Shops that turn rings, flanges and bar work on CNC lathes need a chuck that grips a part in about a second, thousands of times a week, and holds it while the spindle runs fast. We want a hydraulic three-jaw power chuck of the 8-inch class, worked by the lathe's own rotary cylinder through its draw tube. Bar must pass through the middle. Jobs change daily: users cut the jaws to each job, and want to use the jaws they already own. The chuck works in coolant and chips for two shifts a day and is greased once a shift without being taken apart.

It must fit:
- spindle nose ISO 702-1 A2-6; some buyers have their own back plates with a 170 mm spigot, 5 mm high, and six M12 on 133.4 mm
- draw tube M60 x 2, bore 52 mm, pull 39 kN at most, travel 20 mm
- top jaws with 1.5 mm x 60° serration, 14 mm slot, two M12 screws 25 mm apart

| Target | Value |
|---|---|
| Volume | 3,000 a year |
| Total grip at full pull, at rest | 75 kN or more |
| Jaw opening, on diameter | 6 mm or more |
| Speed with 25 kN of grip left | 3,500 rpm with full jaws; 4,500 rpm with a light set (1.7 kg) |
| Balance | G6.3 at 4,500 rpm |
| Spindle face to front of jaws | 160 mm at most |
| Swing, any jaw setting | 270 mm at most |
| Mass | 28 kg at most |
| Bar passage | as the draw tube |
| Run-out in freshly cut jaws | 0.03 mm at most |
| Life at full pull | 1 million clampings |
| Making cost | 900 euros at most |

We turn, mill, grind, broach, cut gears, weld and balance in house. Suppliers provide castings, forgings, bar, tube, sheet parts, mouldings, springs, heat treatment and plating.

---

**What the pull has to become**

The tube gives 39 kN, or 13 kN a jaw. The work needs 75 kN, or 25 kN a jaw, so the chuck must nearly double the force after friction. I rate it at 91 kN, 30.3 kN a jaw. That force acts on the top jaws about 20 mm ahead of the face, while the drive sits deep in the body. The jaws therefore also want to tip.

**1. A wedge, not levers**

Three bell-cranks could give the ratio. At 25 kN, though, a lever nose of 8 mm radius and 20 mm width presses on its slot with 0.418 × √(25,000 × 210,000 / (20 × 8)) = 2,400 N/mm². That is too much for a million sliding strokes. A plunger with sloping T-grooves, pulling on a hook behind each jaw, spreads the force over flat faces. It also pushes the jaws open again, so no return springs are needed.

**2. Twelve degrees and 16 mm**

I count on friction of 0.1, an angle of 5.7°.
- At 20° the wedge gives 39 / tan 25.7° = 81 kN. The guideways take about a fifth, which leaves less than 75 kN.
- At 10° the bare 6 mm of opening needs 3 / tan 10° = 17 mm of stroke. With an eighth in hand, that is 19 of the tube's 20 mm, which leaves too little for setting the tube.
- At 13° the wedge gives 39 / tan 18.7° = 115 kN, and a 16 mm stroke opens the jaws 2 × 16 × tan 13° = 7.4 mm. I would rate that chuck at 86 kN, which leaves light jaws 22 kN at full speed, short of 25.
- At 12° the wedge gives 39 / tan 17.7° = 122 kN, and I estimate 97 to 101 kN at the work. The rating rises to 86 × 122 / 115 = 91 kN, which leaves light jaws 27, and the jaws still open 2 × 16 × tan 12° = 6.8 mm. I take 12°.

**3. Hook and lips**

The hook's head is 35 mm wide and 11 mm thick, on an 18 mm web. Each lip bears on 4.7 mm of width. The shortest overlap, at full stroke, is 22 mm clear of the lead-ins. The pressure is 40,700 / (2 × 4.7 × 22) = 197 N/mm², sliding in grease, so master jaws and plunger are 20MnCr5, case-hardened and ground. Round roots decide their life: R16 behind the hook, R3 between head and web, and round ends in the grooves.

**4. Guideways against tipping**

Grip and hook pull lie about 72 mm apart at mid-stroke, so each jaw sees 30.3 × 0.072 = 2.2 kN m. It runs in a T guideway with ribs about 72 mm long and 0.04 mm of play. A sprung ball under its outer end takes up that play when the jaw is unloaded.

A cast-iron body would be cheaper. I estimate peaks of 320 N/mm² in the body, too much for grey iron in fatigue. The body is forged 42CrMo4, tempered before machining and nitrided after, so no quench distorts the finished guideways.

**5. Length, face to spindle**

The jaws take 30 mm ahead of the plunger, the plunger 28, the ring behind it 15, the stroke 16 and the recess 5. The body is their sum, 94 mm long, and the ring ends its stroke on the adapter's flat face. The plunger's 10 mm skirt reaches back round the ring and lengthens its guide without adding to the body.

The mounting circle of 133.4 mm runs along the wall of the 130 mm plunger bore. I let the holes break into the bore and flute the plunger round the bolts. It slides on three lands between them.

**6. A nut that turns by itself**

With the draw thread cut in the plunger, the fitter would have to turn the whole 24.5 kg chuck onto the tube. It could then be bolted up only every third of a turn, in steps of 0.67 mm. A separate draw nut, trapped between plunger and retaining ring, is turned through the bore. Its 12 notches and a sprung ball give steps of 2 / 12 = 0.17 mm.

The nut's flange presses on the ring with 39,000 / 666 mm² = 59 N/mm². Six M8 screws hold the ring. Each carries 6.5 kN directly, and an estimated 16 kN with prying, against about 25 kN of preload.

The cost limit settles the ring's material: tube sold already tempered, which needs neither hardening nor grinding.

**7. Separate spindle adapter**

Some buyers bring their own back plate, so the A2-6 taper sits in its own ring and one body serves both. At 20 mm thick, it keeps the draw nut 5.9 mm clear of a 14 mm spindle nose at full stroke. A body 3 mm shorter would need a recess for the retaining ring, 115 mm across and 3 mm deep, in the adapter and in every buyer's own plate. On a flat plate its stroke would end at 13 mm, and after 0.08 mm of play in the wedge the jaws would open only 5.4 mm, short of the target. With the 94 mm body, the ring ends its full stroke on any flat plate, ours included.

**8. Jaws, chips and speed**

Top jaws are soft C45 from sawn bar, which users can cut and we can make cheaply. They can be set out by ten teeth, 15 mm, before the T-nut would stand out of the master jaw.

A cover with a sleeve closes the middle. The sleeve stays 5.5 mm inside the plunger at full stroke, and the flange laps the master jaws by 2 to 5.4 mm. These are close gaps, not seals.

Flying force counts against the grip. I estimate mass times radius of the three jaw sets at 0.32 kg m with full jaws and 0.29 with light ones.

**Making, at 3,000 a year**

- Body: forged, turned, milled, drilled, bored, nitrided, ground, balanced. The guideways are open at both ends for the T-cutter, and the mounting holes are drilled before the bore cuts into them.
- Master jaws (9,000): forged, milled, case-hardened, ground. The hook's flanks are open to the cutter from both sides.
- Plunger: forged ring, turned, fluted, grooves milled right through on a tilted indexer, case-hardened, ground.
- Adapter: forged ring, turned, drilled, hardened; taper and faces ground.
- Draw nut, cover and retaining ring: turned from tube, then milled.
- Top jaws and T-nuts: milled from bar.
- Springs: coiled from wire.
- Bought: class 12.9 cap screws (M5, M6, M8, M12), set screw, balls of 5 and 8 mm, M6 grease nipples.

**Putting it together**

1. Grease the steady springs and balls into the body.
2. Feed each master jaw into its guideway from the centre, and push it out until its mark meets the outer ring on the face.
3. Lay the draw nut in the retaining ring. Fit ball, spring and set screw, then the plunger and its six screws, with thread locker.
4. Enter this group from behind, flutes in line with the mounting holes. Lead-ins of 1.5 mm pick up the hooks, and the wedge spreads the jaws.
5. Fit nipples, adapter and cover.
6. Slide in the T-nuts and bolt on the top jaws, all on the same tooth.

**Check against the brief**

| Target | Verdict |
|---|---|
| 3,000 a year | Not costed; forgings, bar and tube suit it |
| Grip 75 kN | To be tested; estimate 97 to 101 over the stroke, rated 91 |
| Opening 6 mm | Met: 6.7 after play in the wedge, with our adapter or a flat back plate |
| 3,500 rpm, full jaws | To be tested; 0.32 × 366² = 43 kN flies off, 48 of 91 remain |
| 4,500 rpm, light jaws | To be tested; 0.29 × 471² = 64 kN flies off, 27 of 91 remain |
| G6.3 | To be tested on the balancer |
| Length 160 mm | Met as drawn: 147; about 147 + 9 = 156 with longer lips (see the weak spots), to be checked once they are settled |
| Swing 270 mm | Met: 212 at the normal setting, 240 with jaws ten teeth out |
| Mass 28 kg | About 24.5 as drawn; whether the longer lips and hooks fit into the remaining 3.5 is to be worked out |
| Bar passage | Met: 52 |
| Run-out 0.03 mm | To be tested; cutting the jaws under load removes most of the error |
| 1 million clampings | Open: hooks and lips have a factor of 1.08 where I want 1.5, so they must be strengthened first (see the weak spots), then tested |
| 900 euros | Not costed; served by bar-cut top jaws, the tempered tube and one body for both mountings |
| Spindle, draw tube, jaw faces | Met, to the given sizes |
| Greasing once a shift, nothing taken apart | Met: a nipple in each master jaw's outer end feeds its guideway and both wedge faces |
| Two shifts a day in coolant and chips | To be tested: whether grease and close gaps keep them out from one greasing to the next |
| Grip in about a second | To be tested on the lathe, whose cylinder must move the tube up to 16 mm in that time |

Weak spots, of which I accept only the last:
- The light-jaw speed rests on an estimated grip, with only 2 kN in hand. It needs a run with a grip gauge before it is marked on the chuck. Jaws set out past the rim must run slower. The 2 kN last only if the master jaws lose elsewhere what stronger hooks will add.
- Peaks in the hook root and plunger lips are estimated at up to 647 N/mm², against 700 or more for the hard skin. The lips need regular inspection for cracks. One that breaks at speed frees a jaw. As these are estimates, I want a factor of 1.5, or 700 / 1.5 = 467 N/mm² at most, and this is missed: the factor is 700 / 647 = 1.08. The bore wall leaves the lips no room to thicken, so their overlap with the hooks must grow from 22 to 22 × 647 / 467 = 30.5 mm. Longer hooks bend harder at the root, which must be thickened with them; its shape, the peaks and the mass have to be worked out together.
- The single lifting-eye hole puts the body about 1,200 g mm out of balance, so every body must be corrected.

The model that follows has neither the longer lips nor the stronger hooks, so it is not ready for release.

design.py (build123d, millimetres) builds the pieces and their assembly, and ends with product, the parts list, where each made piece names the folder of its shop programs. Its other words: bodies: what moves as one, the first standing still; joins: how the copies of a body hold; joints: a tree, each at 0 in the pose drawn; holds_by: the pair that keeps a setting, or hand, or load; stops: copies that meet at the end of a range; couples: gears, screws, belts and cables; followers: pushed along until they touch; springs: their two ends; order: each copy with the way it comes from, and how far; show: about six seconds of the product at work; stands: false if it is held, hung or bolted down; mounted: what a wall, door or bench holds; spins: how it spins; part_of: the larger machine; yearly: how many are made in a year; spec: the ratings, loads, sizes and flows of such a product; aside: pushed off its place meanwhile.

FILE: design.py
"""Three-jaw through-hole wedge power chuck, 8 inch, with its jaws open.

In the machined pieces z points along the spindle toward the work, and +x out along jaw 1.
"""
from math import cos, radians, sin, tan

from build123d import *


PLAY = 0.04  # ground sliding fits
GAP = 0.1  # play in seats that are only turned
SIDE_GAP = 0.3  # a side, between faces that only pass each other
EDGE = 0.5
CHAMFER = 1
PITCH = {5: 0.8, 6: 1, 8: 1.25, 10: 1.5, 12: 1.75, 60: 2}
JAW_ANGLES = (0, 120, 240)
BETWEEN_JAWS = [a + 60 for a in JAW_ANGLES]
PAIRS = [a + side for a in BETWEEN_JAWS for side in (-15, 15)]

# Body
BODY_D, BODY_L = 210, 94
RIM_W, RIM_L = 2, 3.5  # bevel round the face
THROUGH_D = 52
RECESS_D, RECESS_L = 170, 5  # power chuck 8 in, H6
MOUNT_CIRCLE, MOUNT_CBORE, MOUNT_SINK = 133.4, 20, 13.5  # six M12, ISO 702-1 A2-6
M12_CLEAR = 13
FACE_RINGS, FACE_RING_DEPTH = (99, 165), 0.6
FACE_CIRCLE, FACE_M = 183, 8
EYE_Z, EYE_M = -44, 10
FACE_TAP, EYE_TAP = 14, 18
BORE_D, BORE_Z = 130, -30  # plunger bore, open to the mounting holes, and its floor
BORE_RELIEF = 3  # run-out for the wheel
WAY_W, RIB_W, RIB_Z, FLOOR_Z = 35, 56, -18, -34  # T guideway
RIB_R, WAY_BEVEL = 1.5, 1.6  # root of the jaw's ribs, and the bevel that clears it
NOOK_X, NOOK_R, NOOK_W, NOOK_Z = 76, 8, 33, -40  # room for the hook's root
MARK_X, MARK_L, MARK_DEPTH = 89, 6, 0.3  # stroke marks
SEAT_Z = RECESS_L - BODY_L

# Wedge
STROKE, SLOPE = 16, 12
WEDGE_X = 33  # groove floor at the plunger's front
HEAD_T, HEAD_W, WEB_W = 11, 35, 18  # head and web of the hook
GROOVE_W, THROAT_W = HEAD_W + 0.5, WEB_W + 1  # between the centres of its round ends, and between its lips
GROOVE_END_D, WEB_R, THROAT_BEVEL = 11.2, 3, 2.5  # round roots keep lips and head from cracking
LIP_T, LIP_X, LIP_RELIEF = 13.5, 61, 0.3  # the lips spring under load, and stand clear of the bore
LEAD_IN = 1.5  # on the hooks' tips and the lips' mouths
HEAD_TAPER = 0.3  # degrees: thicker at its tip, the head bears along its length when the jaw bends
RATIO = tan(radians(SLOPE))
JAW_STROKE = STROKE * RATIO
MOUTH_X = WEDGE_X + HEAD_T / cos(radians(SLOPE)) + LEAD_IN * RATIO  # where a lip begins to bear

# Jaw face, jaw 8 in: serration 1.5 x 60 degrees, slot 14, two M12 at 25
TOOTH_PITCH, TOOTH_ANGLE, CREST = 1.5, 60, 0.4
ROOT = TOOTH_PITCH / 4 / tan(radians(TOOTH_ANGLE / 2))
FLANK = (ROOT + CREST) * tan(radians(TOOTH_ANGLE / 2))
TOOTH_GAP = [(0, -ROOT), (FLANK, CREST), (-FLANK, CREST)]
MESH_Z = 1.5  # pitch plane of the teeth
SLOT_W, BOLT_M, BOLT_PITCH = 14, 12, 25
BOLT_L = 30

# Master jaw
JAW_OUT, JAW_L = 106, 67.5
JAW_IN = JAW_OUT - JAW_L
TEE_W, TEE_TOP, TEE_FLOOR, TEE_BEVEL = 21, -6.5, -15.5, 2  # takes the trade's T-nut for jaw 8 in
TEE_END, TEE_END_R = 35, 10  # the slot is blind, and leads no chips to the wedge
HOOK_IN, HOOK_OUT, HOOK_Z, HOOK_R = 32, 59, -71, 16
EAR_Z, EAR_W, EAR_L = BORE_Z + 0.5, 45, 22  # the ribs taper on beside the hook, ahead of the plunger
EAR_DROP = 0.04  # their tops run off, and bear evenly when the jaw tips
FLUTE_X, FLUTE_Z, FLUTE_R = LIP_X + 0.5, -26.5, 4.2  # takes the plunger's lip
SOLE_Z, SHOULDER_Z = FLOOR_Z + PLAY / 2, RIB_Z - PLAY / 2
TOE_X, TOE_Z = HOOK_OUT + HOOK_R, SOLE_Z - SIDE_GAP  # where the hook's root runs out
SOLE_RELIEF, SOLE_RELIEF_W, SOLE_RELIEF_X = 0.5, 20, 97
DRAIN_Y, DRAIN_DEPTH, DRAIN_L = 15, 1, 18  # spent grease and dirt leave the sole here
NIPPLE_Z, NIPPLE_CBORE, NIPPLE_SINK = -24.5, 15, 12
NIPPLE_M, NIPPLE_L, NIPPLE_TAP = 6, 5.5, 8  # DIN 71412 A
GREASE_MAIN_D, GREASE_MAIN_L, GREASE_D = 5, 42, 3
GREASE_X, GREASE_Y = 83, 22  # feeds and grooves of the ways
GREASE_RIB_IN, GREASE_SOLE_IN, GREASE_OUT = 44, 75, 97  # the grooves end short of all edges
GREASE_HOOK_D, GREASE_HOOK_Y, GREASE_HOOK_Z = 2, 14, -54  # the plunger covers these outlets over the whole stroke
GREASE_HOOK_X = WEDGE_X + (BORE_Z - GREASE_HOOK_Z) * RATIO
GREASE_SLANT, GREASE_SLANT_D, GREASE_SLANT_L = 45, 3.5, 41  # from the hook's inner face to the main passage
GREASE_BALL, GREASE_LIFT = 2.5, 0.4  # the grooves' round, and its centre above the face
RIB_GROOVES = [[(x, y, SHOULDER_Z + GREASE_LIFT) for x in (GREASE_RIB_IN, GREASE_OUT)] for y in (GREASE_Y, -GREASE_Y)]
SOLE_GROOVES = [[(x, y, SOLE_Z - GREASE_LIFT) for x in (GREASE_SOLE_IN, GREASE_OUT)] for y in (GREASE_Y, -GREASE_Y)]
SOLE_GROOVES += [[(GREASE_X, y, SOLE_Z - GREASE_LIFT) for y in (GREASE_Y, -GREASE_Y)]]
HOOK_GROOVE = [(GREASE_HOOK_X - GREASE_LIFT, y, GREASE_HOOK_Z) for y in (GREASE_HOOK_Y, -GREASE_HOOK_Y)]

# Top jaw and T-nut
TOP_L, TOP_W, TOP_H = 95, 35, 37
NOSE_W, NOSE_ANGLE = 16, 30
TOP_GROOVE, TOP_CBORE, TOP_SINK, HEEL_TO_BOLT = 5, 19, 22, 24
TOP_BOLTS = (-HEEL_TO_BOLT, -HEEL_TO_BOLT - BOLT_PITCH)
HEEL_X, TOP_Z = JAW_OUT - 1.5 * TOOTH_PITCH, MESH_Z - CREST
TNUT_L, TNUT_W, TNUT_HEAD, TNUT_H = 46, 20, 8.5, 12  # the trade's size, 20.5 high
TONGUE_W = SLOT_W - PLAY

# Chip cover
COVER_D, COVER_FLAT = 82, 34
COVER_CIRCLE, COVER_M, COVER_CLEAR, COVER_CBORE, COVER_SINK = 69, 5, 5.5, 10, 5.5
COVER_T, COVER_L, SLEEVE_BORE, COVER_SCREW_L, COVER_TAP = 8, 51.5, 56, 8, 7
CHIP_GAP = 0.15  # round the sleeve, and under the flange where it laps the master jaws
SLEEVE_D, STEP_Z = SLEEVE_BORE - 2 * CHIP_GAP, -COVER_T - CHIP_GAP

# Plunger, retaining ring and draw nut
PLUNGER_D, PLUNGER_L = BORE_D - 0.06, 28  # its lands stay free at full pull
POCKET_D, POCKET_L, POCKET_R = 67, 6.5, 0.8
SKIRT_BORE, SKIRT_L = 114, 10  # lengthens the guide and centres the ring
BOLT_FLUTE_D = 14  # room for the mounting bolts
RING_Z = BORE_Z - PLUNGER_L
RING_D, RING_T = SKIRT_BORE - PLAY, RING_Z - SEAT_Z - STROKE  # ends the stroke on the adapter, or on any flat back plate
RING_NOTCH_W, RING_NOTCH_L, RING_NOTCH_X, RING_NOTCH_R = 43, 7.5, 39.8, 5.5  # room for the hooks
RING_ROOT_R = 3  # round roots keep the notches from cracking
RING_CIRCLE, RING_M, RING_TAP, RING_SCREW_L = 96, 8, 16, 20
RING_CLEAR, RING_CBORE, RING_SINK = 8.4, 14, 8.5
NUT_D, NUT_NOSE_D, FLANGE_D, FLANGE_T = 68, POCKET_D - 1, 76, 8
FLANGE_SEAT = FLANGE_D + 1
NUT_FRONT, NUT_REAR = 6, -RING_T  # from the flange's front
DRAW_M, DRAW_L, DRAW_RELIEF = 60, 15, 3  # M60 x 2 for the draw tube
WRENCH_W, WRENCH_DEPTH = 8, 3.5
DIMPLES, DIMPLE_D, DIMPLE_DEPTH = 12, 6, 1
DIMPLE_CIRCLE = FLANGE_D + DIMPLE_D - 2 * DIMPLE_DEPTH

# Sprung balls: the draw nut's detent, and one under each master jaw
DETENT_ANGLE, DETENT_Z, DETENT_BALL, DETENT_HOLE = BETWEEN_JAWS[1], -5, 5, 5.2
DETENT_M, DETENT_TAP, DETENT_SCREW_L = 6, 9, 6
DETENT_SPRING = {"wire": 0.8, "outer": 4.8, "active_coils": 6, "free_length": 12, "fitted_length": 9}
DETENT_NEST, STEADY_NEST = 0.55, 0.87  # each ball sinks this far into its coil
DETENT_X = FLANGE_D / 2 - DIMPLE_DEPTH + DETENT_BALL - DETENT_NEST  # where ball and spring meet
STEADY_X, STEADY_BALL, STEADY_HOLE = 93, 8, 8.2
STEADY_SPRING = {"wire": 1.4, "outer": 7.8, "active_coils": 4, "free_length": 12.9, "fitted_length": 12}  # the jaw rides in over the free ball
STEADY_TOP = SOLE_Z + SOLE_RELIEF - STEADY_BALL + STEADY_NEST
STEADY_Z = STEADY_TOP - STEADY_SPRING["fitted_length"]

# Spindle adapter, ISO 702-1 A2-6
ADAPTER_D, ADAPTER_T = RECESS_D - 0.01, 20  # keeps the spindle's nose clear of the draw nut at full stroke
TAPER_D, TAPER_ANGLE = 106.375, 7.125
BUTTON_D, BUTTON_DEPTH = 19.5, 8.5
BUTTON_ANGLES = [a + 15 for a in JAW_ANGLES]  # three like pockets keep the adapter in balance
ADAPTER_CIRCLE, ADAPTER_M, ADAPTER_TAP, ADAPTER_SCREW_L = 150, 6, 12, 20
ADAPTER_CLEAR, ADAPTER_CBORE, ADAPTER_SINK = 6.6, 11, 10

GREASE_MOUTH = Pos(GREASE_HOOK_X, 0, GREASE_HOOK_Z) * Rot(0, 180 + GREASE_SLANT, 0)
UP = (Align.CENTER, Align.CENTER, Align.MIN)
DOWN = (Align.CENTER, Align.CENTER, Align.MAX)


def on_circle(d, angles):
    return [(d / 2 * cos(radians(a)), d / 2 * sin(radians(a))) for a in angles]


def radial(angle, r, z):
    """A place whose z points away from the axis."""
    return Rot(0, 0, angle) * Pos(r, 0, z) * Rot(0, 90, 0)


def wedge_plane(z):
    """Across the sloping groove of a plunger whose front is at z: x rises from the groove's floor."""
    s, c = sin(radians(SLOPE)), cos(radians(SLOPE))
    return Plane((WEDGE_X, 0, z), x_dir=(c, 0, s), z_dir=(-s, 0, c))


def inner_plane():
    """On the front of a hook's head, where the groove's floor pushes."""
    return Plane(wedge_plane(BORE_Z).location * Pos(PLAY / 2, 0, 0))


def flank_plane():
    """Like the wedge plane, but on the back of a hook's head, where the lips pull."""
    length = (BORE_Z - HOOK_Z) / cos(radians(SLOPE)) + HEAD_T * RATIO
    tip = wedge_plane(BORE_Z).location * Pos(HEAD_T - PLAY / 2, 0, -length)
    return Plane(tip * Rot(0, -HEAD_TAPER, 0) * Pos(0, 0, length))


def slope_x(plane, z):
    """Where a wedge face crosses a height."""
    return plane.origin.X + (z - plane.origin.Z) * plane.z_dir.X / plane.z_dir.Z


def tap_drill(m, depth):
    """Diameter and depth of the core hole under a thread."""
    return round(m - PITCH[m], 1), depth + 2 * PITCH[m]


def tapped_hole(m, depth, lead_in=EDGE):
    core, drilled = tap_drill(m, depth)
    CounterSinkHole(m / 2, m / 2 + lead_in, depth, 90)
    Cylinder(core / 2, drilled, align=DOWN, mode=Mode.SUBTRACT)


def tooth_gaps(end, length):
    return [end - i * TOOTH_PITCH for i in range(int(length / TOOTH_PITCH) + 1)]


def top_jaw_plan():
    shoulder = (TOP_W - NOSE_W) / 2 * tan(radians(NOSE_ANGLE)) - TOP_L
    with BuildSketch(mode=Mode.PRIVATE) as plan:
        Polygon((0, -TOP_W / 2), (0, TOP_W / 2), (shoulder, TOP_W / 2), (-TOP_L, NOSE_W / 2),
                (-TOP_L, -NOSE_W / 2), (shoulder, -TOP_W / 2), align=None)
        chamfer(plan.vertices().group_by(Axis.X)[-1], EDGE)
    return plan.sketch


def master_jaw_plan(start, width, corner=CHAMFER):
    """Neck or ribs, whose outer end is curved like the body."""
    with BuildSketch(mode=Mode.PRIVATE) as plan:
        with Locations((JAW_OUT - BODY_D / 2, 0)):
            Circle(BODY_D / 2)
        with Locations((start, 0)):
            Rectangle(BODY_D, width, align=(Align.MIN, Align.CENTER), mode=Mode.INTERSECT)
        chamfer(plan.vertices().filter_by(lambda v: v.X > start + 1 and abs(v.Y) > 1), corner)
    return plan.sketch


def rib_plan():
    with BuildSketch(mode=Mode.PRIVATE) as plan:
        add(master_jaw_plan(HOOK_IN, RIB_W - 2 * SIDE_GAP))
        for side in (1, -1):
            corner = [(HOOK_IN, side * EAR_W / 2), (HOOK_IN + EAR_L, side * RIB_W / 2), (HOOK_IN, side * RIB_W / 2)]
            Polygon(*corner[::side], align=None, mode=Mode.SUBTRACT)
    return plan.sketch


def flute_outline():
    """Seen from the side: up the head's flank, over the plunger's lip and out along the sole."""
    low, out, flank = HOOK_Z - HOOK_R, TOE_X + 2 * WEB_R, flank_plane()
    with BuildSketch(mode=Mode.PRIVATE) as outline:
        Polygon((slope_x(flank, low), low), (out, low), (out, SOLE_Z), (FLUTE_X, SOLE_Z), (FLUTE_X, FLUTE_Z),
                (slope_x(flank, FLUTE_Z), FLUTE_Z), align=None)
        fillet(outline.vertices().group_by(Axis.Y)[1].sort_by(Axis.X)[0], CHAMFER)
        fillet(outline.vertices().group_by(Axis.Y)[-1], FLUTE_R)
    return outline.sketch


def taper_radius(z):
    return TAPER_D / 2 - (z + ADAPTER_T) * tan(radians(TAPER_ANGLE))


def rims(part, d):
    """The round edges of one diameter, rear first."""
    return part.edges().filter_by(GeomType.CIRCLE).filter_by(lambda e: abs(2 * e.radius - d) < 1e-4).sort_by(Axis.Z)


def make_body():
    with BuildPart() as body:
        with BuildSketch(Plane.XZ):
            Polygon((0, 0), (0, -BODY_L), (BODY_D / 2, -BODY_L), (BODY_D / 2, -RIM_L), (BODY_D / 2 - RIM_W, 0), align=None)
            with Locations([(d / 2, 0) for d in FACE_RINGS]):
                RegularPolygon(FACE_RING_DEPTH, 4, mode=Mode.SUBTRACT)
        revolve(axis=Axis.Z)
        CounterBoreHole(SLEEVE_BORE / 2, COVER_D / 2, COVER_T)
        with Locations(Pos(0, 0, -BODY_L) * Rot(180, 0, 0)):
            CounterBoreHole(BORE_D / 2, RECESS_D / 2, RECESS_L, BODY_L + BORE_Z)
        with Locations((0, 0, BORE_Z)):
            Cylinder(BORE_D / 2 + EDGE, BORE_RELIEF, align=DOWN, mode=Mode.SUBTRACT)
        chamfer([rims(body, BODY_D)[0], rims(body, BORE_D)[0]], CHAMFER)
        chamfer([rims(body, RECESS_D)[0], rims(body, SLEEVE_BORE)[-1]], EDGE)
        # Guideways
        with BuildSketch(*[Plane.YZ.rotated((0, 0, a)) for a in JAW_ANGLES]):
            Rectangle(WAY_W, -RIB_Z, align=DOWN[1:])
            with Locations((0, RIB_Z)):
                Rectangle(RIB_W, RIB_Z - FLOOR_Z, align=DOWN[1:])
                Trapezoid(WAY_W + 2 * WAY_BEVEL, WAY_BEVEL, 45, align=UP[1:])
        extrude(amount=BODY_D, mode=Mode.SUBTRACT)
        with BuildSketch(Plane.XY.offset(NOOK_Z)):
            with PolarLocations(NOOK_X, len(JAW_ANGLES)):
                RectangleRounded(NOOK_W, NOOK_W, NOOK_R, align=(Align.MAX, Align.CENTER))
        extrude(amount=FLOOR_Z - NOOK_Z, mode=Mode.SUBTRACT)
        with Locations((0, 0, STEADY_Z)), PolarLocations(STEADY_X, len(JAW_ANGLES)):
            Cylinder(STEADY_HOLE / 2, FLOOR_Z - STEADY_Z, align=UP, mode=Mode.SUBTRACT)
        # Marks for the two ends of the stroke
        with BuildSketch(Plane.XZ.rotated((0, 0, JAW_ANGLES[2]))):
            with Locations((MARK_X, 0), (MARK_X - JAW_STROKE, 0)):
                RegularPolygon(MARK_DEPTH, 4)
        extrude(amount=-WAY_W / 2 - MARK_L, mode=Mode.SUBTRACT)
        # Mounting holes, and threads for work stops, cover, adapter and lifting eye
        with Locations(on_circle(MOUNT_CIRCLE, PAIRS)):
            CounterSinkHole(MOUNT_CBORE / 2, MOUNT_CBORE / 2 + CHAMFER, MOUNT_SINK, 90)
            Hole(M12_CLEAR / 2)
        with Locations(on_circle(FACE_CIRCLE, PAIRS)):
            tapped_hole(FACE_M, FACE_TAP, CHAMFER)
        with Locations((0, 0, -COVER_T)), Locations(on_circle(COVER_CIRCLE, BETWEEN_JAWS)):
            tapped_hole(COVER_M, COVER_TAP)
        with Locations(Pos(0, 0, SEAT_Z) * Rot(180, 0, 0)), Locations(on_circle(ADAPTER_CIRCLE, BETWEEN_JAWS)):
            tapped_hole(ADAPTER_M, ADAPTER_TAP)
        with Locations(radial(BETWEEN_JAWS[0], BODY_D / 2, EYE_Z)):
            tapped_hole(EYE_M, EYE_TAP, CHAMFER)
    return body.part


def grease_groove(start, end):
    """Cuts the track of a ball between two of its centres."""
    run = Vector(end) - Vector(start)
    with BuildPart(mode=Mode.PRIVATE) as track:
        with BuildSketch(Plane.XZ):
            SlotCenterPoint((0, run.length / 2), (0, 0), GREASE_BALL)
            split(bisect_by=Plane.YZ)
        revolve(axis=Axis.Z)
    add(Plane(start, z_dir=run) * track.part, mode=Mode.SUBTRACT)


def make_master_jaw():
    flank, inner = flank_plane(), inner_plane()
    with BuildPart() as jaw:
        with BuildSketch(Plane.YZ.offset(HOOK_IN + EAR_L)) as section:  # ribs, and the step that slides under the cover
            with Locations((0, SOLE_Z)):
                Rectangle(WAY_W - PLAY, STEP_Z - SOLE_Z, align=UP[1:])
                Rectangle(RIB_W, SHOULDER_Z - SOLE_Z, align=UP[1:])
            fillet(section.vertices().group_by(Axis.Y)[1].sort_by(Axis.X)[1:3], RIB_R)
        extrude(amount=JAW_L)
        extrude(section.sketch, JAW_L, dir=(-EAR_L, 0, -EAR_DROP))
        with Locations((JAW_IN + JAW_L / 2, 0, TEE_FLOOR)):  # neck
            Box(JAW_L, WAY_W - PLAY, MESH_Z + CREST - TEE_FLOOR, align=UP)
        extrude(rib_plan(), amount=BODY_L, both=True, mode=Mode.INTERSECT)
        with BuildSketch(Plane.XY.offset(SHOULDER_Z)):  # bevels on the neck's outer end
            with Locations((JAW_OUT, 0)):
                Rectangle(5 * CHAMFER, RIB_W)
            add(master_jaw_plan(HOOK_IN, WAY_W - PLAY), mode=Mode.SUBTRACT)
        extrude(amount=JAW_L, mode=Mode.SUBTRACT)
        with Locations((HOOK_IN, 0, EAR_Z)):  # room for the plunger
            Box(2 * (HOOK_OUT - HOOK_IN), RIB_W, JAW_L, align=DOWN, mode=Mode.SUBTRACT)
        with BuildSketch(Plane.XZ):  # hook
            Polygon((HOOK_IN, EAR_Z), (HOOK_IN, HOOK_Z), (HOOK_OUT, HOOK_Z), (HOOK_OUT, TOE_Z - HOOK_R), (TOE_X, TOE_Z), (TOE_X, EAR_Z), align=None)
            with Locations((TOE_X, TOE_Z - HOOK_R)):
                Circle(HOOK_R, mode=Mode.SUBTRACT)
        extrude(amount=HEAD_W / 2, both=True)
        split(bisect_by=Plane(inner.origin, z_dir=inner.x_dir))
        # A flute in each side leaves the hook's head and web
        with BuildPart(mode=Mode.SUBTRACT) as flute:
            with BuildSketch(Plane.XZ.offset(WEB_W / 2)):
                add(flute_outline())
            extrude(amount=RIB_W / 2)
            fillet(flute.edges().group_by(Axis.Y)[-1], WEB_R)
            mirror(about=Plane.XZ)
        with BuildSketch(Plane.XZ):  # lead-ins
            for face, side in ((inner, -1), (flank, 1)):
                with Locations((slope_x(face, HOOK_Z + LEAD_IN) + side * (HEAD_T - LEAD_IN), HOOK_Z)):
                    RegularPolygon(HEAD_T, 4)
        extrude(amount=HEAD_W, both=True, mode=Mode.SUBTRACT)
        with BuildPart(mode=Mode.SUBTRACT) as tee:  # T-slot
            with Locations((TEE_END + JAW_L, 0, TEE_FLOOR)):
                Box(2 * JAW_L, TEE_W, TEE_TOP - TEE_FLOOR, align=UP)
            fillet(tee.edges().filter_by(Axis.Z), TEE_END_R)
            chamfer(tee.edges().group_by(Axis.Z)[0], TEE_BEVEL)
            with Locations((0, 0, STEP_Z)):
                Box(BODY_D + JAW_L, SLOT_W, JAW_L, align=UP)
        with BuildSketch(Plane.XZ):  # serration
            with Locations([(x, MESH_Z) for x in tooth_gaps(JAW_OUT, JAW_L)]):
                Polygon(*TOOTH_GAP, align=None)
        extrude(amount=WAY_W, both=True, mode=Mode.SUBTRACT)
        with BuildSketch():  # stroke mark; set on the face's outer ring, it places the hook for the plunger
            with Locations((MARK_X, (WAY_W - PLAY) / 2)):
                RegularPolygon(MARK_DEPTH, 4)
        extrude(amount=MARK_L / 2, both=True, mode=Mode.SUBTRACT)
        with BuildSketch(Plane.XY.offset(SOLE_Z)):  # the heel bears on two lands
            SlotCenterPoint((JAW_OUT, 0), (SOLE_RELIEF_X, 0), SOLE_RELIEF_W)
        extrude(amount=SOLE_RELIEF, mode=Mode.SUBTRACT)
        with BuildSketch(Plane.YZ.offset(JAW_OUT)):
            with Locations((DRAIN_Y, SOLE_Z), (-DRAIN_Y, SOLE_Z)):
                RegularPolygon(DRAIN_DEPTH, 4)
        extrude(amount=-DRAIN_L, mode=Mode.SUBTRACT)
        # Grease runs from the nipple to the sole, the rib tops and both wedge faces, and leaves only through their fits
        with Locations(radial(0, JAW_OUT, NIPPLE_Z)):
            CounterBoreHole(GREASE_MAIN_D / 2, NIPPLE_CBORE / 2, NIPPLE_SINK, GREASE_MAIN_L)
            Hole(NIPPLE_M / 2, NIPPLE_SINK + NIPPLE_TAP)
        for start, end in SOLE_GROOVES + RIB_GROOVES + [HOOK_GROOVE]:
            grease_groove(start, end)
        for y, top in ((0, NIPPLE_Z), (GREASE_Y, RIB_Z), (-GREASE_Y, RIB_Z)):
            with Locations((GREASE_X, y, SOLE_Z)):
                Cylinder(GREASE_D / 2, top - SOLE_Z, align=UP, mode=Mode.SUBTRACT)
        with Locations(GREASE_MOUTH):
            Cylinder(GREASE_SLANT_D / 2, 2 * GREASE_SLANT_L, mode=Mode.SUBTRACT)
        with Locations([(GREASE_HOOK_X, y, GREASE_HOOK_Z) for y in (GREASE_HOOK_Y, -GREASE_HOOK_Y)]):
            Cylinder(GREASE_HOOK_D / 2, 3 * HEAD_T, rotation=(0, 90, 0), mode=Mode.SUBTRACT)
    return jaw.part


def make_top_jaw():
    with BuildPart() as jaw:
        extrude(top_jaw_plan(), amount=TOP_H)
        chamfer(jaw.edges().group_by(Axis.Z)[-1], EDGE)
        Box(2 * TOP_L, SLOT_W, TOP_GROOVE, align=UP, mode=Mode.SUBTRACT)
        with Locations([(x, 0, TOP_H) for x in TOP_BOLTS]):
            CounterSinkHole(TOP_CBORE / 2, TOP_CBORE / 2 + EDGE, TOP_SINK, 90)
            Hole(M12_CLEAR / 2)
        with BuildSketch(Plane.XZ):  # serration
            with Locations([(x, CREST) for x in tooth_gaps(0, TOP_L)]):
                Polygon(*TOOTH_GAP, align=None, rotation=180)
        extrude(amount=TOP_W, both=True, mode=Mode.SUBTRACT)
    return jaw.part


def make_t_nut():
    with BuildPart() as nut:
        Box(TNUT_L, TNUT_W, TNUT_HEAD, align=DOWN)
        chamfer(nut.edges().filter_by(Axis.X).group_by(Axis.Z)[0], TEE_BEVEL)
        Box(TNUT_L, TONGUE_W, TNUT_H, align=UP)
        with GridLocations(BOLT_PITCH, 0, 2, 1):
            Hole(BOLT_M / 2)
    return nut.part


def make_cover():
    with BuildPart() as cover:
        Cylinder((COVER_D - GAP) / 2, COVER_T, align=DOWN)
        chamfer(rims(cover, COVER_D - GAP)[0], EDGE)
        with BuildSketch():  # flats clear the master jaws' teeth
            RegularPolygon(COVER_FLAT, 3, major_radius=False, rotation=60)
        extrude(amount=-COVER_T, mode=Mode.INTERSECT)
        Cylinder(SLEEVE_D / 2, COVER_L, align=DOWN)
        chamfer(cover.edges().sort_by(Axis.Z)[0], EDGE)
        CounterSinkHole(THROUGH_D / 2, THROUGH_D / 2 + CHAMFER, counter_sink_angle=90)
        with Locations(on_circle(COVER_CIRCLE, BETWEEN_JAWS)):
            CounterBoreHole(COVER_CLEAR / 2, COVER_CBORE / 2, COVER_SINK)
    return cover.part


def make_plunger():
    length = PLUNGER_L + SKIRT_L
    with BuildPart() as plunger:
        Cylinder(PLUNGER_D / 2, length, align=DOWN)
        chamfer(rims(plunger, PLUNGER_D), CHAMFER)
        CounterSinkHole(SLEEVE_BORE / 2, SLEEVE_BORE / 2 + EDGE, counter_sink_angle=90)
        with Locations(Pos(0, 0, -length) * Rot(180, 0, 0)):
            CounterBoreHole(POCKET_D / 2, SKIRT_BORE / 2, SKIRT_L, SKIRT_L + POCKET_L)
        with Locations(Pos(0, 0, -PLUNGER_L) * Rot(180, 0, 0)), Locations(on_circle(RING_CIRCLE, PAIRS)):
            tapped_hole(RING_M, RING_TAP)
            Hole(tap_drill(RING_M, RING_TAP)[0] / 2)
        chamfer([rims(plunger, POCKET_D)[0], rims(plunger, SKIRT_BORE)[0]], EDGE)
        fillet([rims(plunger, POCKET_D)[-1], rims(plunger, SKIRT_BORE)[-1]], POCKET_R)
        # It runs on three lands, each between a pair of mounting bolts, and is relieved over the lips
        with BuildSketch():
            with PolarLocations(0, len(JAW_ANGLES)):
                Polygon((0, 0), *on_circle(2 * BORE_D, (-PAIRS[0], PAIRS[0])), align=None)
            Circle(BORE_D / 2 - LIP_RELIEF, mode=Mode.SUBTRACT)
            with PolarLocations(LIP_X, len(JAW_ANGLES)):
                Rectangle(HEAD_T, RIB_W, align=(Align.MIN, Align.CENTER))
            with Locations(on_circle(MOUNT_CIRCLE, PAIRS)):
                Circle(BOLT_FLUTE_D / 2)
        extrude(amount=-length, mode=Mode.SUBTRACT)
        # Three sloping T-grooves with round ends
        with BuildSketch(*[Rot(0, 0, a) * wedge_plane(0).location for a in JAW_ANGLES]):
            Rectangle(GROOVE_W, HEAD_T, rotation=-90, align=UP[1:])
            Rectangle(THROAT_W, LIP_X, rotation=-90, align=UP[1:])
            with Locations((HEAD_T / 2, GROOVE_W / 2), (HEAD_T / 2, -GROOVE_W / 2)):
                Circle(GROOVE_END_D / 2)
            with Locations((HEAD_T, 0)):
                Trapezoid(THROAT_W + 2 * THROAT_BEVEL, THROAT_BEVEL, 45, rotation=-90, align=UP[1:])  # clears the web's fillets
            with Locations((HEAD_T + LIP_T, 0)):
                Rectangle(LIP_X, LIP_T, rotation=-90, align=UP[1:])
        extrude(amount=2 * PLUNGER_L, both=True, mode=Mode.SUBTRACT)
        with BuildSketch(*[Plane.XZ.rotated((0, 0, a)) for a in JAW_ANGLES]):  # lead-ins
            with Locations((MOUTH_X - LEAD_IN, 0)):
                RegularPolygon(2 * LEAD_IN, 4)
        extrude(amount=GROOVE_W / 2, both=True, mode=Mode.SUBTRACT)
        with PolarLocations(MOUTH_X - LEAD_IN, len(JAW_ANGLES)), GridLocations(0, GROOVE_W, 1, 2):
            Cone(0, 2 * LEAD_IN, 2 * LEAD_IN, align=DOWN, mode=Mode.SUBTRACT)
    return plunger.part


def make_retaining_ring():
    with BuildPart() as ring:
        Cylinder(RING_D / 2, RING_T, align=DOWN)
        CounterBoreHole(NUT_D / 2, FLANGE_SEAT / 2, FLANGE_T)
        chamfer(rims(ring, RING_D), CHAMFER)
        chamfer(rims(ring, NUT_D), EDGE)
        fillet(rims(ring, FLANGE_SEAT)[0], POCKET_R)
        with BuildSketch(*[Plane.YZ.rotated((0, 0, a)) for a in JAW_ANGLES]):
            RectangleRounded(RING_NOTCH_W, 2 * RING_NOTCH_L, RING_ROOT_R)
        extrude(amount=RING_D, mode=Mode.SUBTRACT)
        with BuildSketch():
            with PolarLocations(RING_NOTCH_X, len(JAW_ANGLES)):
                RectangleRounded(RING_NOTCH_W, RING_NOTCH_W, RING_NOTCH_R, align=(Align.MIN, Align.CENTER))
        extrude(amount=-RING_T, mode=Mode.SUBTRACT)
        with Locations(Pos(0, 0, -RING_T) * Rot(180, 0, 0)), Locations(on_circle(RING_CIRCLE, PAIRS)):
            CounterBoreHole(RING_CLEAR / 2, RING_CBORE / 2, RING_SINK)
        with Locations(radial(DETENT_ANGLE, RING_D / 2, DETENT_Z)):
            CounterBoreHole(DETENT_HOLE / 2, DETENT_M / 2, DETENT_TAP, (RING_D - NUT_D) / 2)
    return ring.part


def make_draw_nut():
    with BuildPart() as nut:
        Cylinder((NUT_D - GAP) / 2, -NUT_REAR, align=DOWN)
        Cylinder(NUT_NOSE_D / 2, NUT_FRONT, align=UP)
        chamfer([rims(nut, NUT_D - GAP)[0], rims(nut, NUT_NOSE_D)[-1]], EDGE)
        Cylinder(FLANGE_D / 2, FLANGE_T - GAP, align=DOWN)
        chamfer(rims(nut, FLANGE_D), EDGE)
        Hole(THROUGH_D / 2)
        with Locations(Pos(0, 0, NUT_REAR) * Rot(180, 0, 0)):
            CounterSinkHole(DRAW_M / 2, DRAW_M / 2 + EDGE, DRAW_L, 90)
        with Locations((0, 0, NUT_REAR + DRAW_L)):
            Cylinder(DRAW_M / 2 + EDGE, DRAW_RELIEF, align=UP, mode=Mode.SUBTRACT)
        with Locations((0, 0, NUT_FRONT)), PolarLocations(THROUGH_D / 2, len(JAW_ANGLES)):
            Box(NUT_D / 2, WRENCH_W, WRENCH_DEPTH, align=DOWN, mode=Mode.SUBTRACT)
        with PolarLocations(DIMPLE_CIRCLE / 2, DIMPLES):
            Cylinder(DIMPLE_D / 2, FLANGE_T, align=DOWN, mode=Mode.SUBTRACT)
    return nut.part


def make_adapter():
    with BuildPart() as adapter:
        Cylinder(ADAPTER_D / 2, ADAPTER_T, align=DOWN)
        chamfer(rims(adapter, ADAPTER_D), CHAMFER)
        Cone(TAPER_D / 2, taper_radius(0), ADAPTER_T, align=DOWN, mode=Mode.SUBTRACT)
        chamfer(rims(adapter, TAPER_D), CHAMFER)
        with Locations(on_circle(MOUNT_CIRCLE, PAIRS)):
            Hole(M12_CLEAR / 2)
        with Locations(Pos(0, 0, -ADAPTER_T) * Rot(180, 0, 0)):
            with Locations(on_circle(ADAPTER_CIRCLE, BETWEEN_JAWS)):
                CounterBoreHole(ADAPTER_CLEAR / 2, ADAPTER_CBORE / 2, ADAPTER_SINK)
            with Locations(on_circle(MOUNT_CIRCLE, BUTTON_ANGLES)):  # any of them takes the spindle's drive button
                Hole(BUTTON_D / 2, BUTTON_DEPTH)
        chamfer(rims(adapter, BUTTON_D).group_by(Axis.Z)[0], EDGE)
        fillet(rims(adapter, BUTTON_D).group_by(Axis.Z)[-1], CHAMFER)
    return adapter.part


def coil(spring):
    """The room that a fitted coil spring takes."""
    with BuildPart() as tube:
        Cylinder(spring["outer"] / 2, spring["fitted_length"], align=UP)
        Hole(spring["outer"] / 2 - spring["wire"])
    return tube.part


def make_detent_spring():
    return coil(DETENT_SPRING)


def make_steady_spring():
    return coil(STEADY_SPRING)


def make_ball(d):
    with BuildPart() as ball:
        Sphere(d / 2)
    return ball.part


def make_cap_screw(m, length):
    """ISO 4762, class 12.9."""
    head, key = {5: (8.5, 4), 6: (10, 5), 8: (13, 6), 12: (18, 10)}[m]
    with BuildPart() as screw:
        Cylinder(head / 2, m, align=UP)
        Cylinder(m / 2, length, align=DOWN)
        chamfer([rims(screw, head)[-1], rims(screw, m)[0]], m / 10)
        with BuildSketch(Plane.XY.offset(m)):
            RegularPolygon(key / 2, 6, major_radius=False)
        extrude(amount=-0.55 * m, mode=Mode.SUBTRACT)
    return screw.part


def make_set_screw():
    """ISO 4026."""
    with BuildPart() as screw:
        Cylinder(DETENT_M / 2, DETENT_SCREW_L, align=DOWN)
        chamfer(rims(screw, DETENT_M)[0], DETENT_M / 10)
        with BuildSketch():
            RegularPolygon(DETENT_M / 4, 6, major_radius=False)
        extrude(amount=-0.4 * DETENT_M, mode=Mode.SUBTRACT)
    return screw.part


def make_grease_nipple():
    """DIN 71412 A, M6."""
    with BuildPart() as nipple:
        Cylinder(NIPPLE_M / 2, NIPPLE_L, align=DOWN)
        chamfer(rims(nipple, NIPPLE_M)[0], NIPPLE_M / 10)
        with BuildSketch():
            RegularPolygon(3.5, 6, major_radius=False, rotation=30)
        extrude(amount=3)
        with BuildSketch(Plane.XZ):
            Polygon((0, 3), (3, 3), (2.45, 4.4), (2.45, 5.8), (3.25, 6.8), (3.25, 7.9), (1.6, 10.5), (1, 10.5), (1, 10), (0, 10), align=None)
        revolve(axis=Axis.Z)
        with Locations((0, 0, 9.6)):
            Sphere(0.9)  # check ball
        with Locations((0, 0, 3)):
            Cylinder(1.25, NIPPLE_L + 3, align=DOWN, mode=Mode.SUBTRACT)
    return nipple.part


CHUCK = Pos(0, 0, BODY_D / 2) * Rot(90, 0, 0) * Rot(0, 0, 90)
STATIONS = [CHUCK * Rot(0, 0, a) for a in JAW_ANGLES]
DETENT = CHUCK * radial(DETENT_ANGLE, DETENT_X, RING_Z + DETENT_Z)


def screw_seats(circle, angles, z, flip=0):
    return [CHUCK * Pos(x, y, z) * Rot(flip, 0, 0) for x, y in on_circle(circle, angles)]


def point(place, x=0, y=0, z=0):
    return list((place * Pos(x, y, z)).position)


def way(place, x=0, y=0, z=0):
    return list((place * Pos(x, y, z)).position - place.position)


if __name__ == "__main__":
    master_jaw, top_jaw, t_nut, nipple = make_master_jaw(), make_top_jaw(), make_t_nut(), make_grease_nipple()
    jaw_bolt, cover_screw = make_cap_screw(BOLT_M, BOLT_L), make_cap_screw(COVER_M, COVER_SCREW_L)
    ring_screw, adapter_screw = make_cap_screw(RING_M, RING_SCREW_L), make_cap_screw(ADAPTER_M, ADAPTER_SCREW_L)
    steady_spring, steady_ball = make_steady_spring(), make_ball(STEADY_BALL)
    assembly = Compound(children=[
        CHUCK * make_body(),  # Body-1
        *[s * master_jaw for s in STATIONS],  # Master jaw
        *[s * Pos(HEEL_X, 0, TOP_Z) * top_jaw for s in STATIONS],  # Top jaw
        *[s * Pos(HEEL_X + sum(TOP_BOLTS) / 2, 0, TEE_TOP) * t_nut for s in STATIONS],  # T-nut
        *[s * Pos(HEEL_X + x, 0, TOP_Z + TOP_H - TOP_SINK) * jaw_bolt for s in STATIONS for x in TOP_BOLTS],  # Jaw bolt
        *[s * radial(0, JAW_OUT - NIPPLE_SINK, NIPPLE_Z) * nipple for s in STATIONS],  # Grease nipple
        *[s * Pos(STEADY_X, 0, STEADY_Z) * steady_spring for s in STATIONS],  # Steady spring
        *[s * Pos(STEADY_X, 0, STEADY_TOP - STEADY_NEST + STEADY_BALL / 2) * steady_ball for s in STATIONS],  # Steady ball
        CHUCK * make_cover(),  # Cover-1
        *[s * cover_screw for s in screw_seats(COVER_CIRCLE, BETWEEN_JAWS, -COVER_SINK)],  # Cover screw
        CHUCK * Pos(0, 0, BORE_Z) * make_plunger(),  # Plunger-1
        CHUCK * Pos(0, 0, RING_Z) * make_draw_nut(),  # Draw nut-1
        CHUCK * Pos(0, 0, RING_Z) * make_retaining_ring(),  # Retaining ring-1
        *[s * ring_screw for s in screw_seats(RING_CIRCLE, PAIRS, RING_Z - RING_T + RING_SINK, 180)],  # Ring screw
        DETENT * Pos(0, 0, DETENT_NEST - DETENT_BALL / 2) * make_ball(DETENT_BALL),  # Detent ball-1
        DETENT * make_detent_spring(),  # Detent spring-1
        DETENT * Pos(0, 0, DETENT_SPRING["fitted_length"] + DETENT_SCREW_L) * make_set_screw(),  # Set screw-1
        CHUCK * Pos(0, 0, SEAT_Z) * make_adapter(),  # Adapter-1
        *[s * adapter_screw for s in screw_seats(ADAPTER_CIRCLE, BETWEEN_JAWS, SEAT_Z - ADAPTER_T + ADAPTER_SINK, 180)],  # Adapter screw
    ])


def copies(name, count):
    return [f"{name}-{n + 1}" for n in range(count)]


FRONT, REAR = [0, -1, 0], [0, 1, 0]
JAWS = list(enumerate(STATIONS, 1))
PULL, GRIP = 39000, 91000  # newtons: draw tube, and all three jaws at standstill; gripping inside, half of each
FEED_IN = 46  # a master jaw passes up the bore this far inside its place
PICK_UP = (BORE_Z - HOOK_Z) * RATIO  # the plunger meets the hooks this far inside, and spreads them as it goes in

product = {
    "name": "Hydraulic three-jaw power chuck, 8 inch",
    "yearly": 3000,
    "pieces": {
        "Body": {"folder": "body", "material": "alloy steel 42CrMo4", "finish": "ground steel"},
        "Master jaw": {"folder": "master_jaw", "material": "case-hardening steel 20MnCr5", "finish": "ground steel"},
        "Top jaw": {"folder": "top_jaw", "material": "steel C45", "finish": "steel"},  # soft, to be bored to the work
        "T-nut": {"folder": "t_nut", "material": "alloy steel 42CrMo4", "finish": "blackened steel"},
        "Cover": {"folder": "cover", "material": "steel C45", "finish": "blackened steel"},
        "Plunger": {"folder": "plunger", "material": "case-hardening steel 20MnCr5", "finish": "ground steel"},
        "Draw nut": {"folder": "draw_nut", "material": "steel C45", "finish": "blackened steel",
                     "threads": [{"male": False, "d": DRAW_M, "pitch": PITCH[DRAW_M], "from": [0, 0, NUT_REAR], "to": [0, 0, NUT_REAR + DRAW_L]}]},
        "Retaining ring": {"folder": "retaining_ring", "material": "alloy steel 42CrMo4", "finish": "steel"},
        "Adapter": {"folder": "adapter", "material": "alloy steel 42CrMo4", "finish": "ground steel"},
        "Detent spring": {"folder": "detent_spring", "material": "spring steel", "finish": "spring steel"},
        "Steady spring": {"folder": "steady_spring", "material": "spring steel", "finish": "spring steel"},
        "Jaw bolt": {"bought": f"ISO4762 M{BOLT_M}x{BOLT_L}", "finish": "blackened steel"},
        "Cover screw": {"bought": f"ISO4762 M{COVER_M}x{COVER_SCREW_L}", "finish": "blackened steel"},
        "Ring screw": {"bought": f"ISO4762 M{RING_M}x{RING_SCREW_L}", "finish": "blackened steel"},
        "Adapter screw": {"bought": f"ISO4762 M{ADAPTER_M}x{ADAPTER_SCREW_L}", "finish": "blackened steel"},
        "Set screw": {"bought": f"ISO4026 M{DETENT_M}x{DETENT_SCREW_L}", "finish": "blackened steel"},
        "Detent ball": {"bought": f"BALL {DETENT_BALL}"},
        "Steady ball": {"bought": f"BALL {STEADY_BALL}"},
        "Grease nipple": {"bought": "grease nipple M6, DIN 71412 A, straight", "material": "zinc steel", "finish": "zinc steel", "grams": 3.1,
                          "threads": [{"male": True, "d": NIPPLE_M, "pitch": PITCH[NIPPLE_M], "from": [0, 0, -NIPPLE_L], "to": [0, 0, 0]}]},
    },
    "bodies": {
        "body": ["Body-1"],
        "plunger": ["Plunger-1", "Retaining ring-1", "Detent spring-1", "Set screw-1", *copies("Ring screw", 6)],
        "nut": ["Draw nut-1"],
        "ball": ["Detent ball-1"],
        **{f"steady {n}": [f"Steady ball-{n}"] for n, s in JAWS},
        # With its bolts slack, a top jaw lifts off the teeth and is set up to ten teeth further out, with its T-nut
        **{f"jaw {n}": [f"Master jaw-{n}", f"Top jaw-{n}", f"T-nut-{n}", f"Grease nipple-{n}", f"Jaw bolt-{2 * n - 1}", f"Jaw bolt-{2 * n}"] for n, s in JAWS},
    },
    "joins": [["Set screw-1", "Retaining ring-1", "glue"], *[[screw, "Plunger-1", "glue"] for screw in copies("Ring screw", 6)]],  # screwed in with medium thread locker, which a key undoes
    "joints": [
        {"name": "draw", "type": "slide", "on": "body", "moves": "plunger", "at": point(CHUCK, z=BORE_Z - PLUNGER_L / 2), "axis": REAR,
         "range": [0, STROKE], "holds_by": "load"},  # oil in the lathe's cylinder moves and holds it, through the draw tube
        *[{"name": f"grip {n}", "type": "slide", "on": "body", "moves": f"jaw {n}", "at": point(s, STEADY_X, 0, NIPPLE_Z), "axis": way(s, -1),
           "range": [0, JAW_STROKE]} for n, s in JAWS],
        {"name": "adjust", "type": "hinge", "on": "plunger", "moves": "nut", "at": point(CHUCK, z=RING_Z - FLANGE_T), "axis": REAR,
         "holds_by": ["Detent ball-1", "Draw nut-1"]},
        {"name": "click", "type": "slide", "on": "plunger", "moves": "ball", "at": point(DETENT, z=DETENT_NEST - DETENT_BALL / 2), "axis": way(DETENT, z=1),
         "range": [0, DIMPLE_DEPTH]},
        *[{"name": f"press {n}", "type": "slide", "on": "body", "moves": f"steady {n}", "at": point(s, STEADY_X, 0, STEADY_TOP), "axis": REAR,
           "range": [0, SOLE_RELIEF]} for n, s in JAWS],  # until flush with the guideway's floor; it can sink further
    ],
    "couples": [{"follows": f"grip {n}", "drive": "draw", "ratio": RATIO, "between": [f"Master jaw-{n}", "Plunger-1"]} for n, s in JAWS],
    "followers": [{"joint": "click", "between": ["Detent ball-1", "Draw nut-1"], "toward": -1},
                  *[{"joint": f"press {n}", "between": [f"Steady ball-{n}", f"Master jaw-{n}"], "toward": -1} for n, s in JAWS]],
    "stops": [{"joint": "draw", "at": 0, "between": ["Plunger-1", "Body-1"]},
              {"joint": "draw", "at": STROKE, "between": ["Retaining ring-1", "Adapter-1"]}],
    "springs": [{"copy": "Detent spring-1", "from": ["ball", point(DETENT)], "to": ["plunger", point(DETENT, z=DETENT_SPRING["fitted_length"])]},
                *[{"copy": f"Steady spring-{n}", "from": ["body", point(s, STEADY_X, 0, STEADY_Z)],
                   "to": [f"steady {n}", point(s, STEADY_X, 0, STEADY_TOP)]} for n, s in JAWS]],
    "order": [
        {"put": ["Body-1"]},
        {"put": copies("Steady spring", 3), "from": FRONT, "travel": 60},
        {"put": copies("Steady ball", 3), "from": FRONT, "travel": 50},
        *[{"put": [f"Master jaw-{n}"], "path": [way(s, -FEED_IN), way(s, z=-100)]} for n, s in JAWS],
        {"group": "wedge", "steps": [
            {"put": ["Retaining ring-1"]},
            {"put": ["Draw nut-1"], "from": FRONT, "travel": 20},
            *[{"put": [name], "from": way(DETENT, z=1), "travel": 25} for name in ("Detent ball-1", "Detent spring-1", "Set screw-1")],
            {"put": ["Plunger-1"], "from": FRONT, "travel": 20},
            {"put": copies("Ring screw", 6), "from": REAR, "travel": 35}]},
        # The jaws don't stay aside: the plunger picks up their hooks and spreads them on its way in
        {"put": ["@wedge"], "from": REAR, "travel": 70, "aside": {f"Master jaw-{n}": way(s, -PICK_UP) for n, s in JAWS}},
        *[{"put": [f"Grease nipple-{n}"], "from": way(s, 1), "travel": 25} for n, s in JAWS],
        {"put": ["Adapter-1"], "from": REAR, "travel": 10},
        {"put": copies("Adapter screw", 3), "from": REAR, "travel": 30},
        {"put": ["Cover-1"], "from": FRONT, "travel": 50},
        {"put": copies("Cover screw", 3), "from": FRONT, "travel": 20},
        *[{"put": [f"T-nut-{n}"], "from": way(s, 1), "travel": 65} for n, s in JAWS],
        {"put": copies("Top jaw", 3), "from": FRONT, "travel": 10},
        {"put": copies("Jaw bolt", 6), "from": FRONT, "travel": 55},
    ],
    "spins": {"axis": FRONT, "at": point(CHUCK)},
    "show": [{"move": {"draw": STROKE}, "seconds": 1}, {"move": {"draw": 0}, "seconds": 1}, {"move": {"draw": STROKE}, "seconds": 1},
             {"move": {"spin": 360}, "seconds": 2.5}, {"move": {"draw": 0}, "seconds": 1}],
    "stands": False,
    "mounted": ["Adapter-1"],  # six M12 bolts, not drawn, clamp body and adapter together to the spindle
    "part_of": "CNC lathe",
    "spec": {
        "size": [BODY_D, TOP_Z + TOP_H - SEAT_Z + ADAPTER_T, BODY_D / 2 + JAW_OUT],
        "grams": 24500,
        "mates": [["Adapter-1", "A2-6 chuck"], ["Body-1", "power chuck 8 in"], ["Master jaw-1", "jaw 8 in"], ["Top jaw-1", "jaw 8 in"], ["Draw nut-1", "M60x2"]],
        "flows": [{"of": "grease", "in": point(CHUCK, JAW_OUT - NIPPLE_SINK - NIPPLE_TAP, 0, NIPPLE_Z), "out": point(CHUCK, *mouth), "bore": 0.8}
                  for mouth in ((slope_x(flank_plane(), GREASE_HOOK_Z) - EDGE, GREASE_HOOK_Y, GREASE_HOOK_Z), (GREASE_X, GREASE_Y, RIB_Z - EDGE))],
        # GRIP is the sum of the three jaws, and each gives a third of it
        "work": [{"drive": "draw", "by": "fluid", "out": "grip 1", "travel": 3.4, "newtons": GRIP, "rated": PULL}],
        "loads": [{"joint": "draw", "newtons": PULL},
                  *[{"on": f"Top jaw-{n}", "newtons": GRIP / 3, "way": way(s, 1), "at": point(s, HEEL_X - TOP_L, 0, TOP_Z + TOP_H / 2)} for n, s in JAWS]],
    },
}
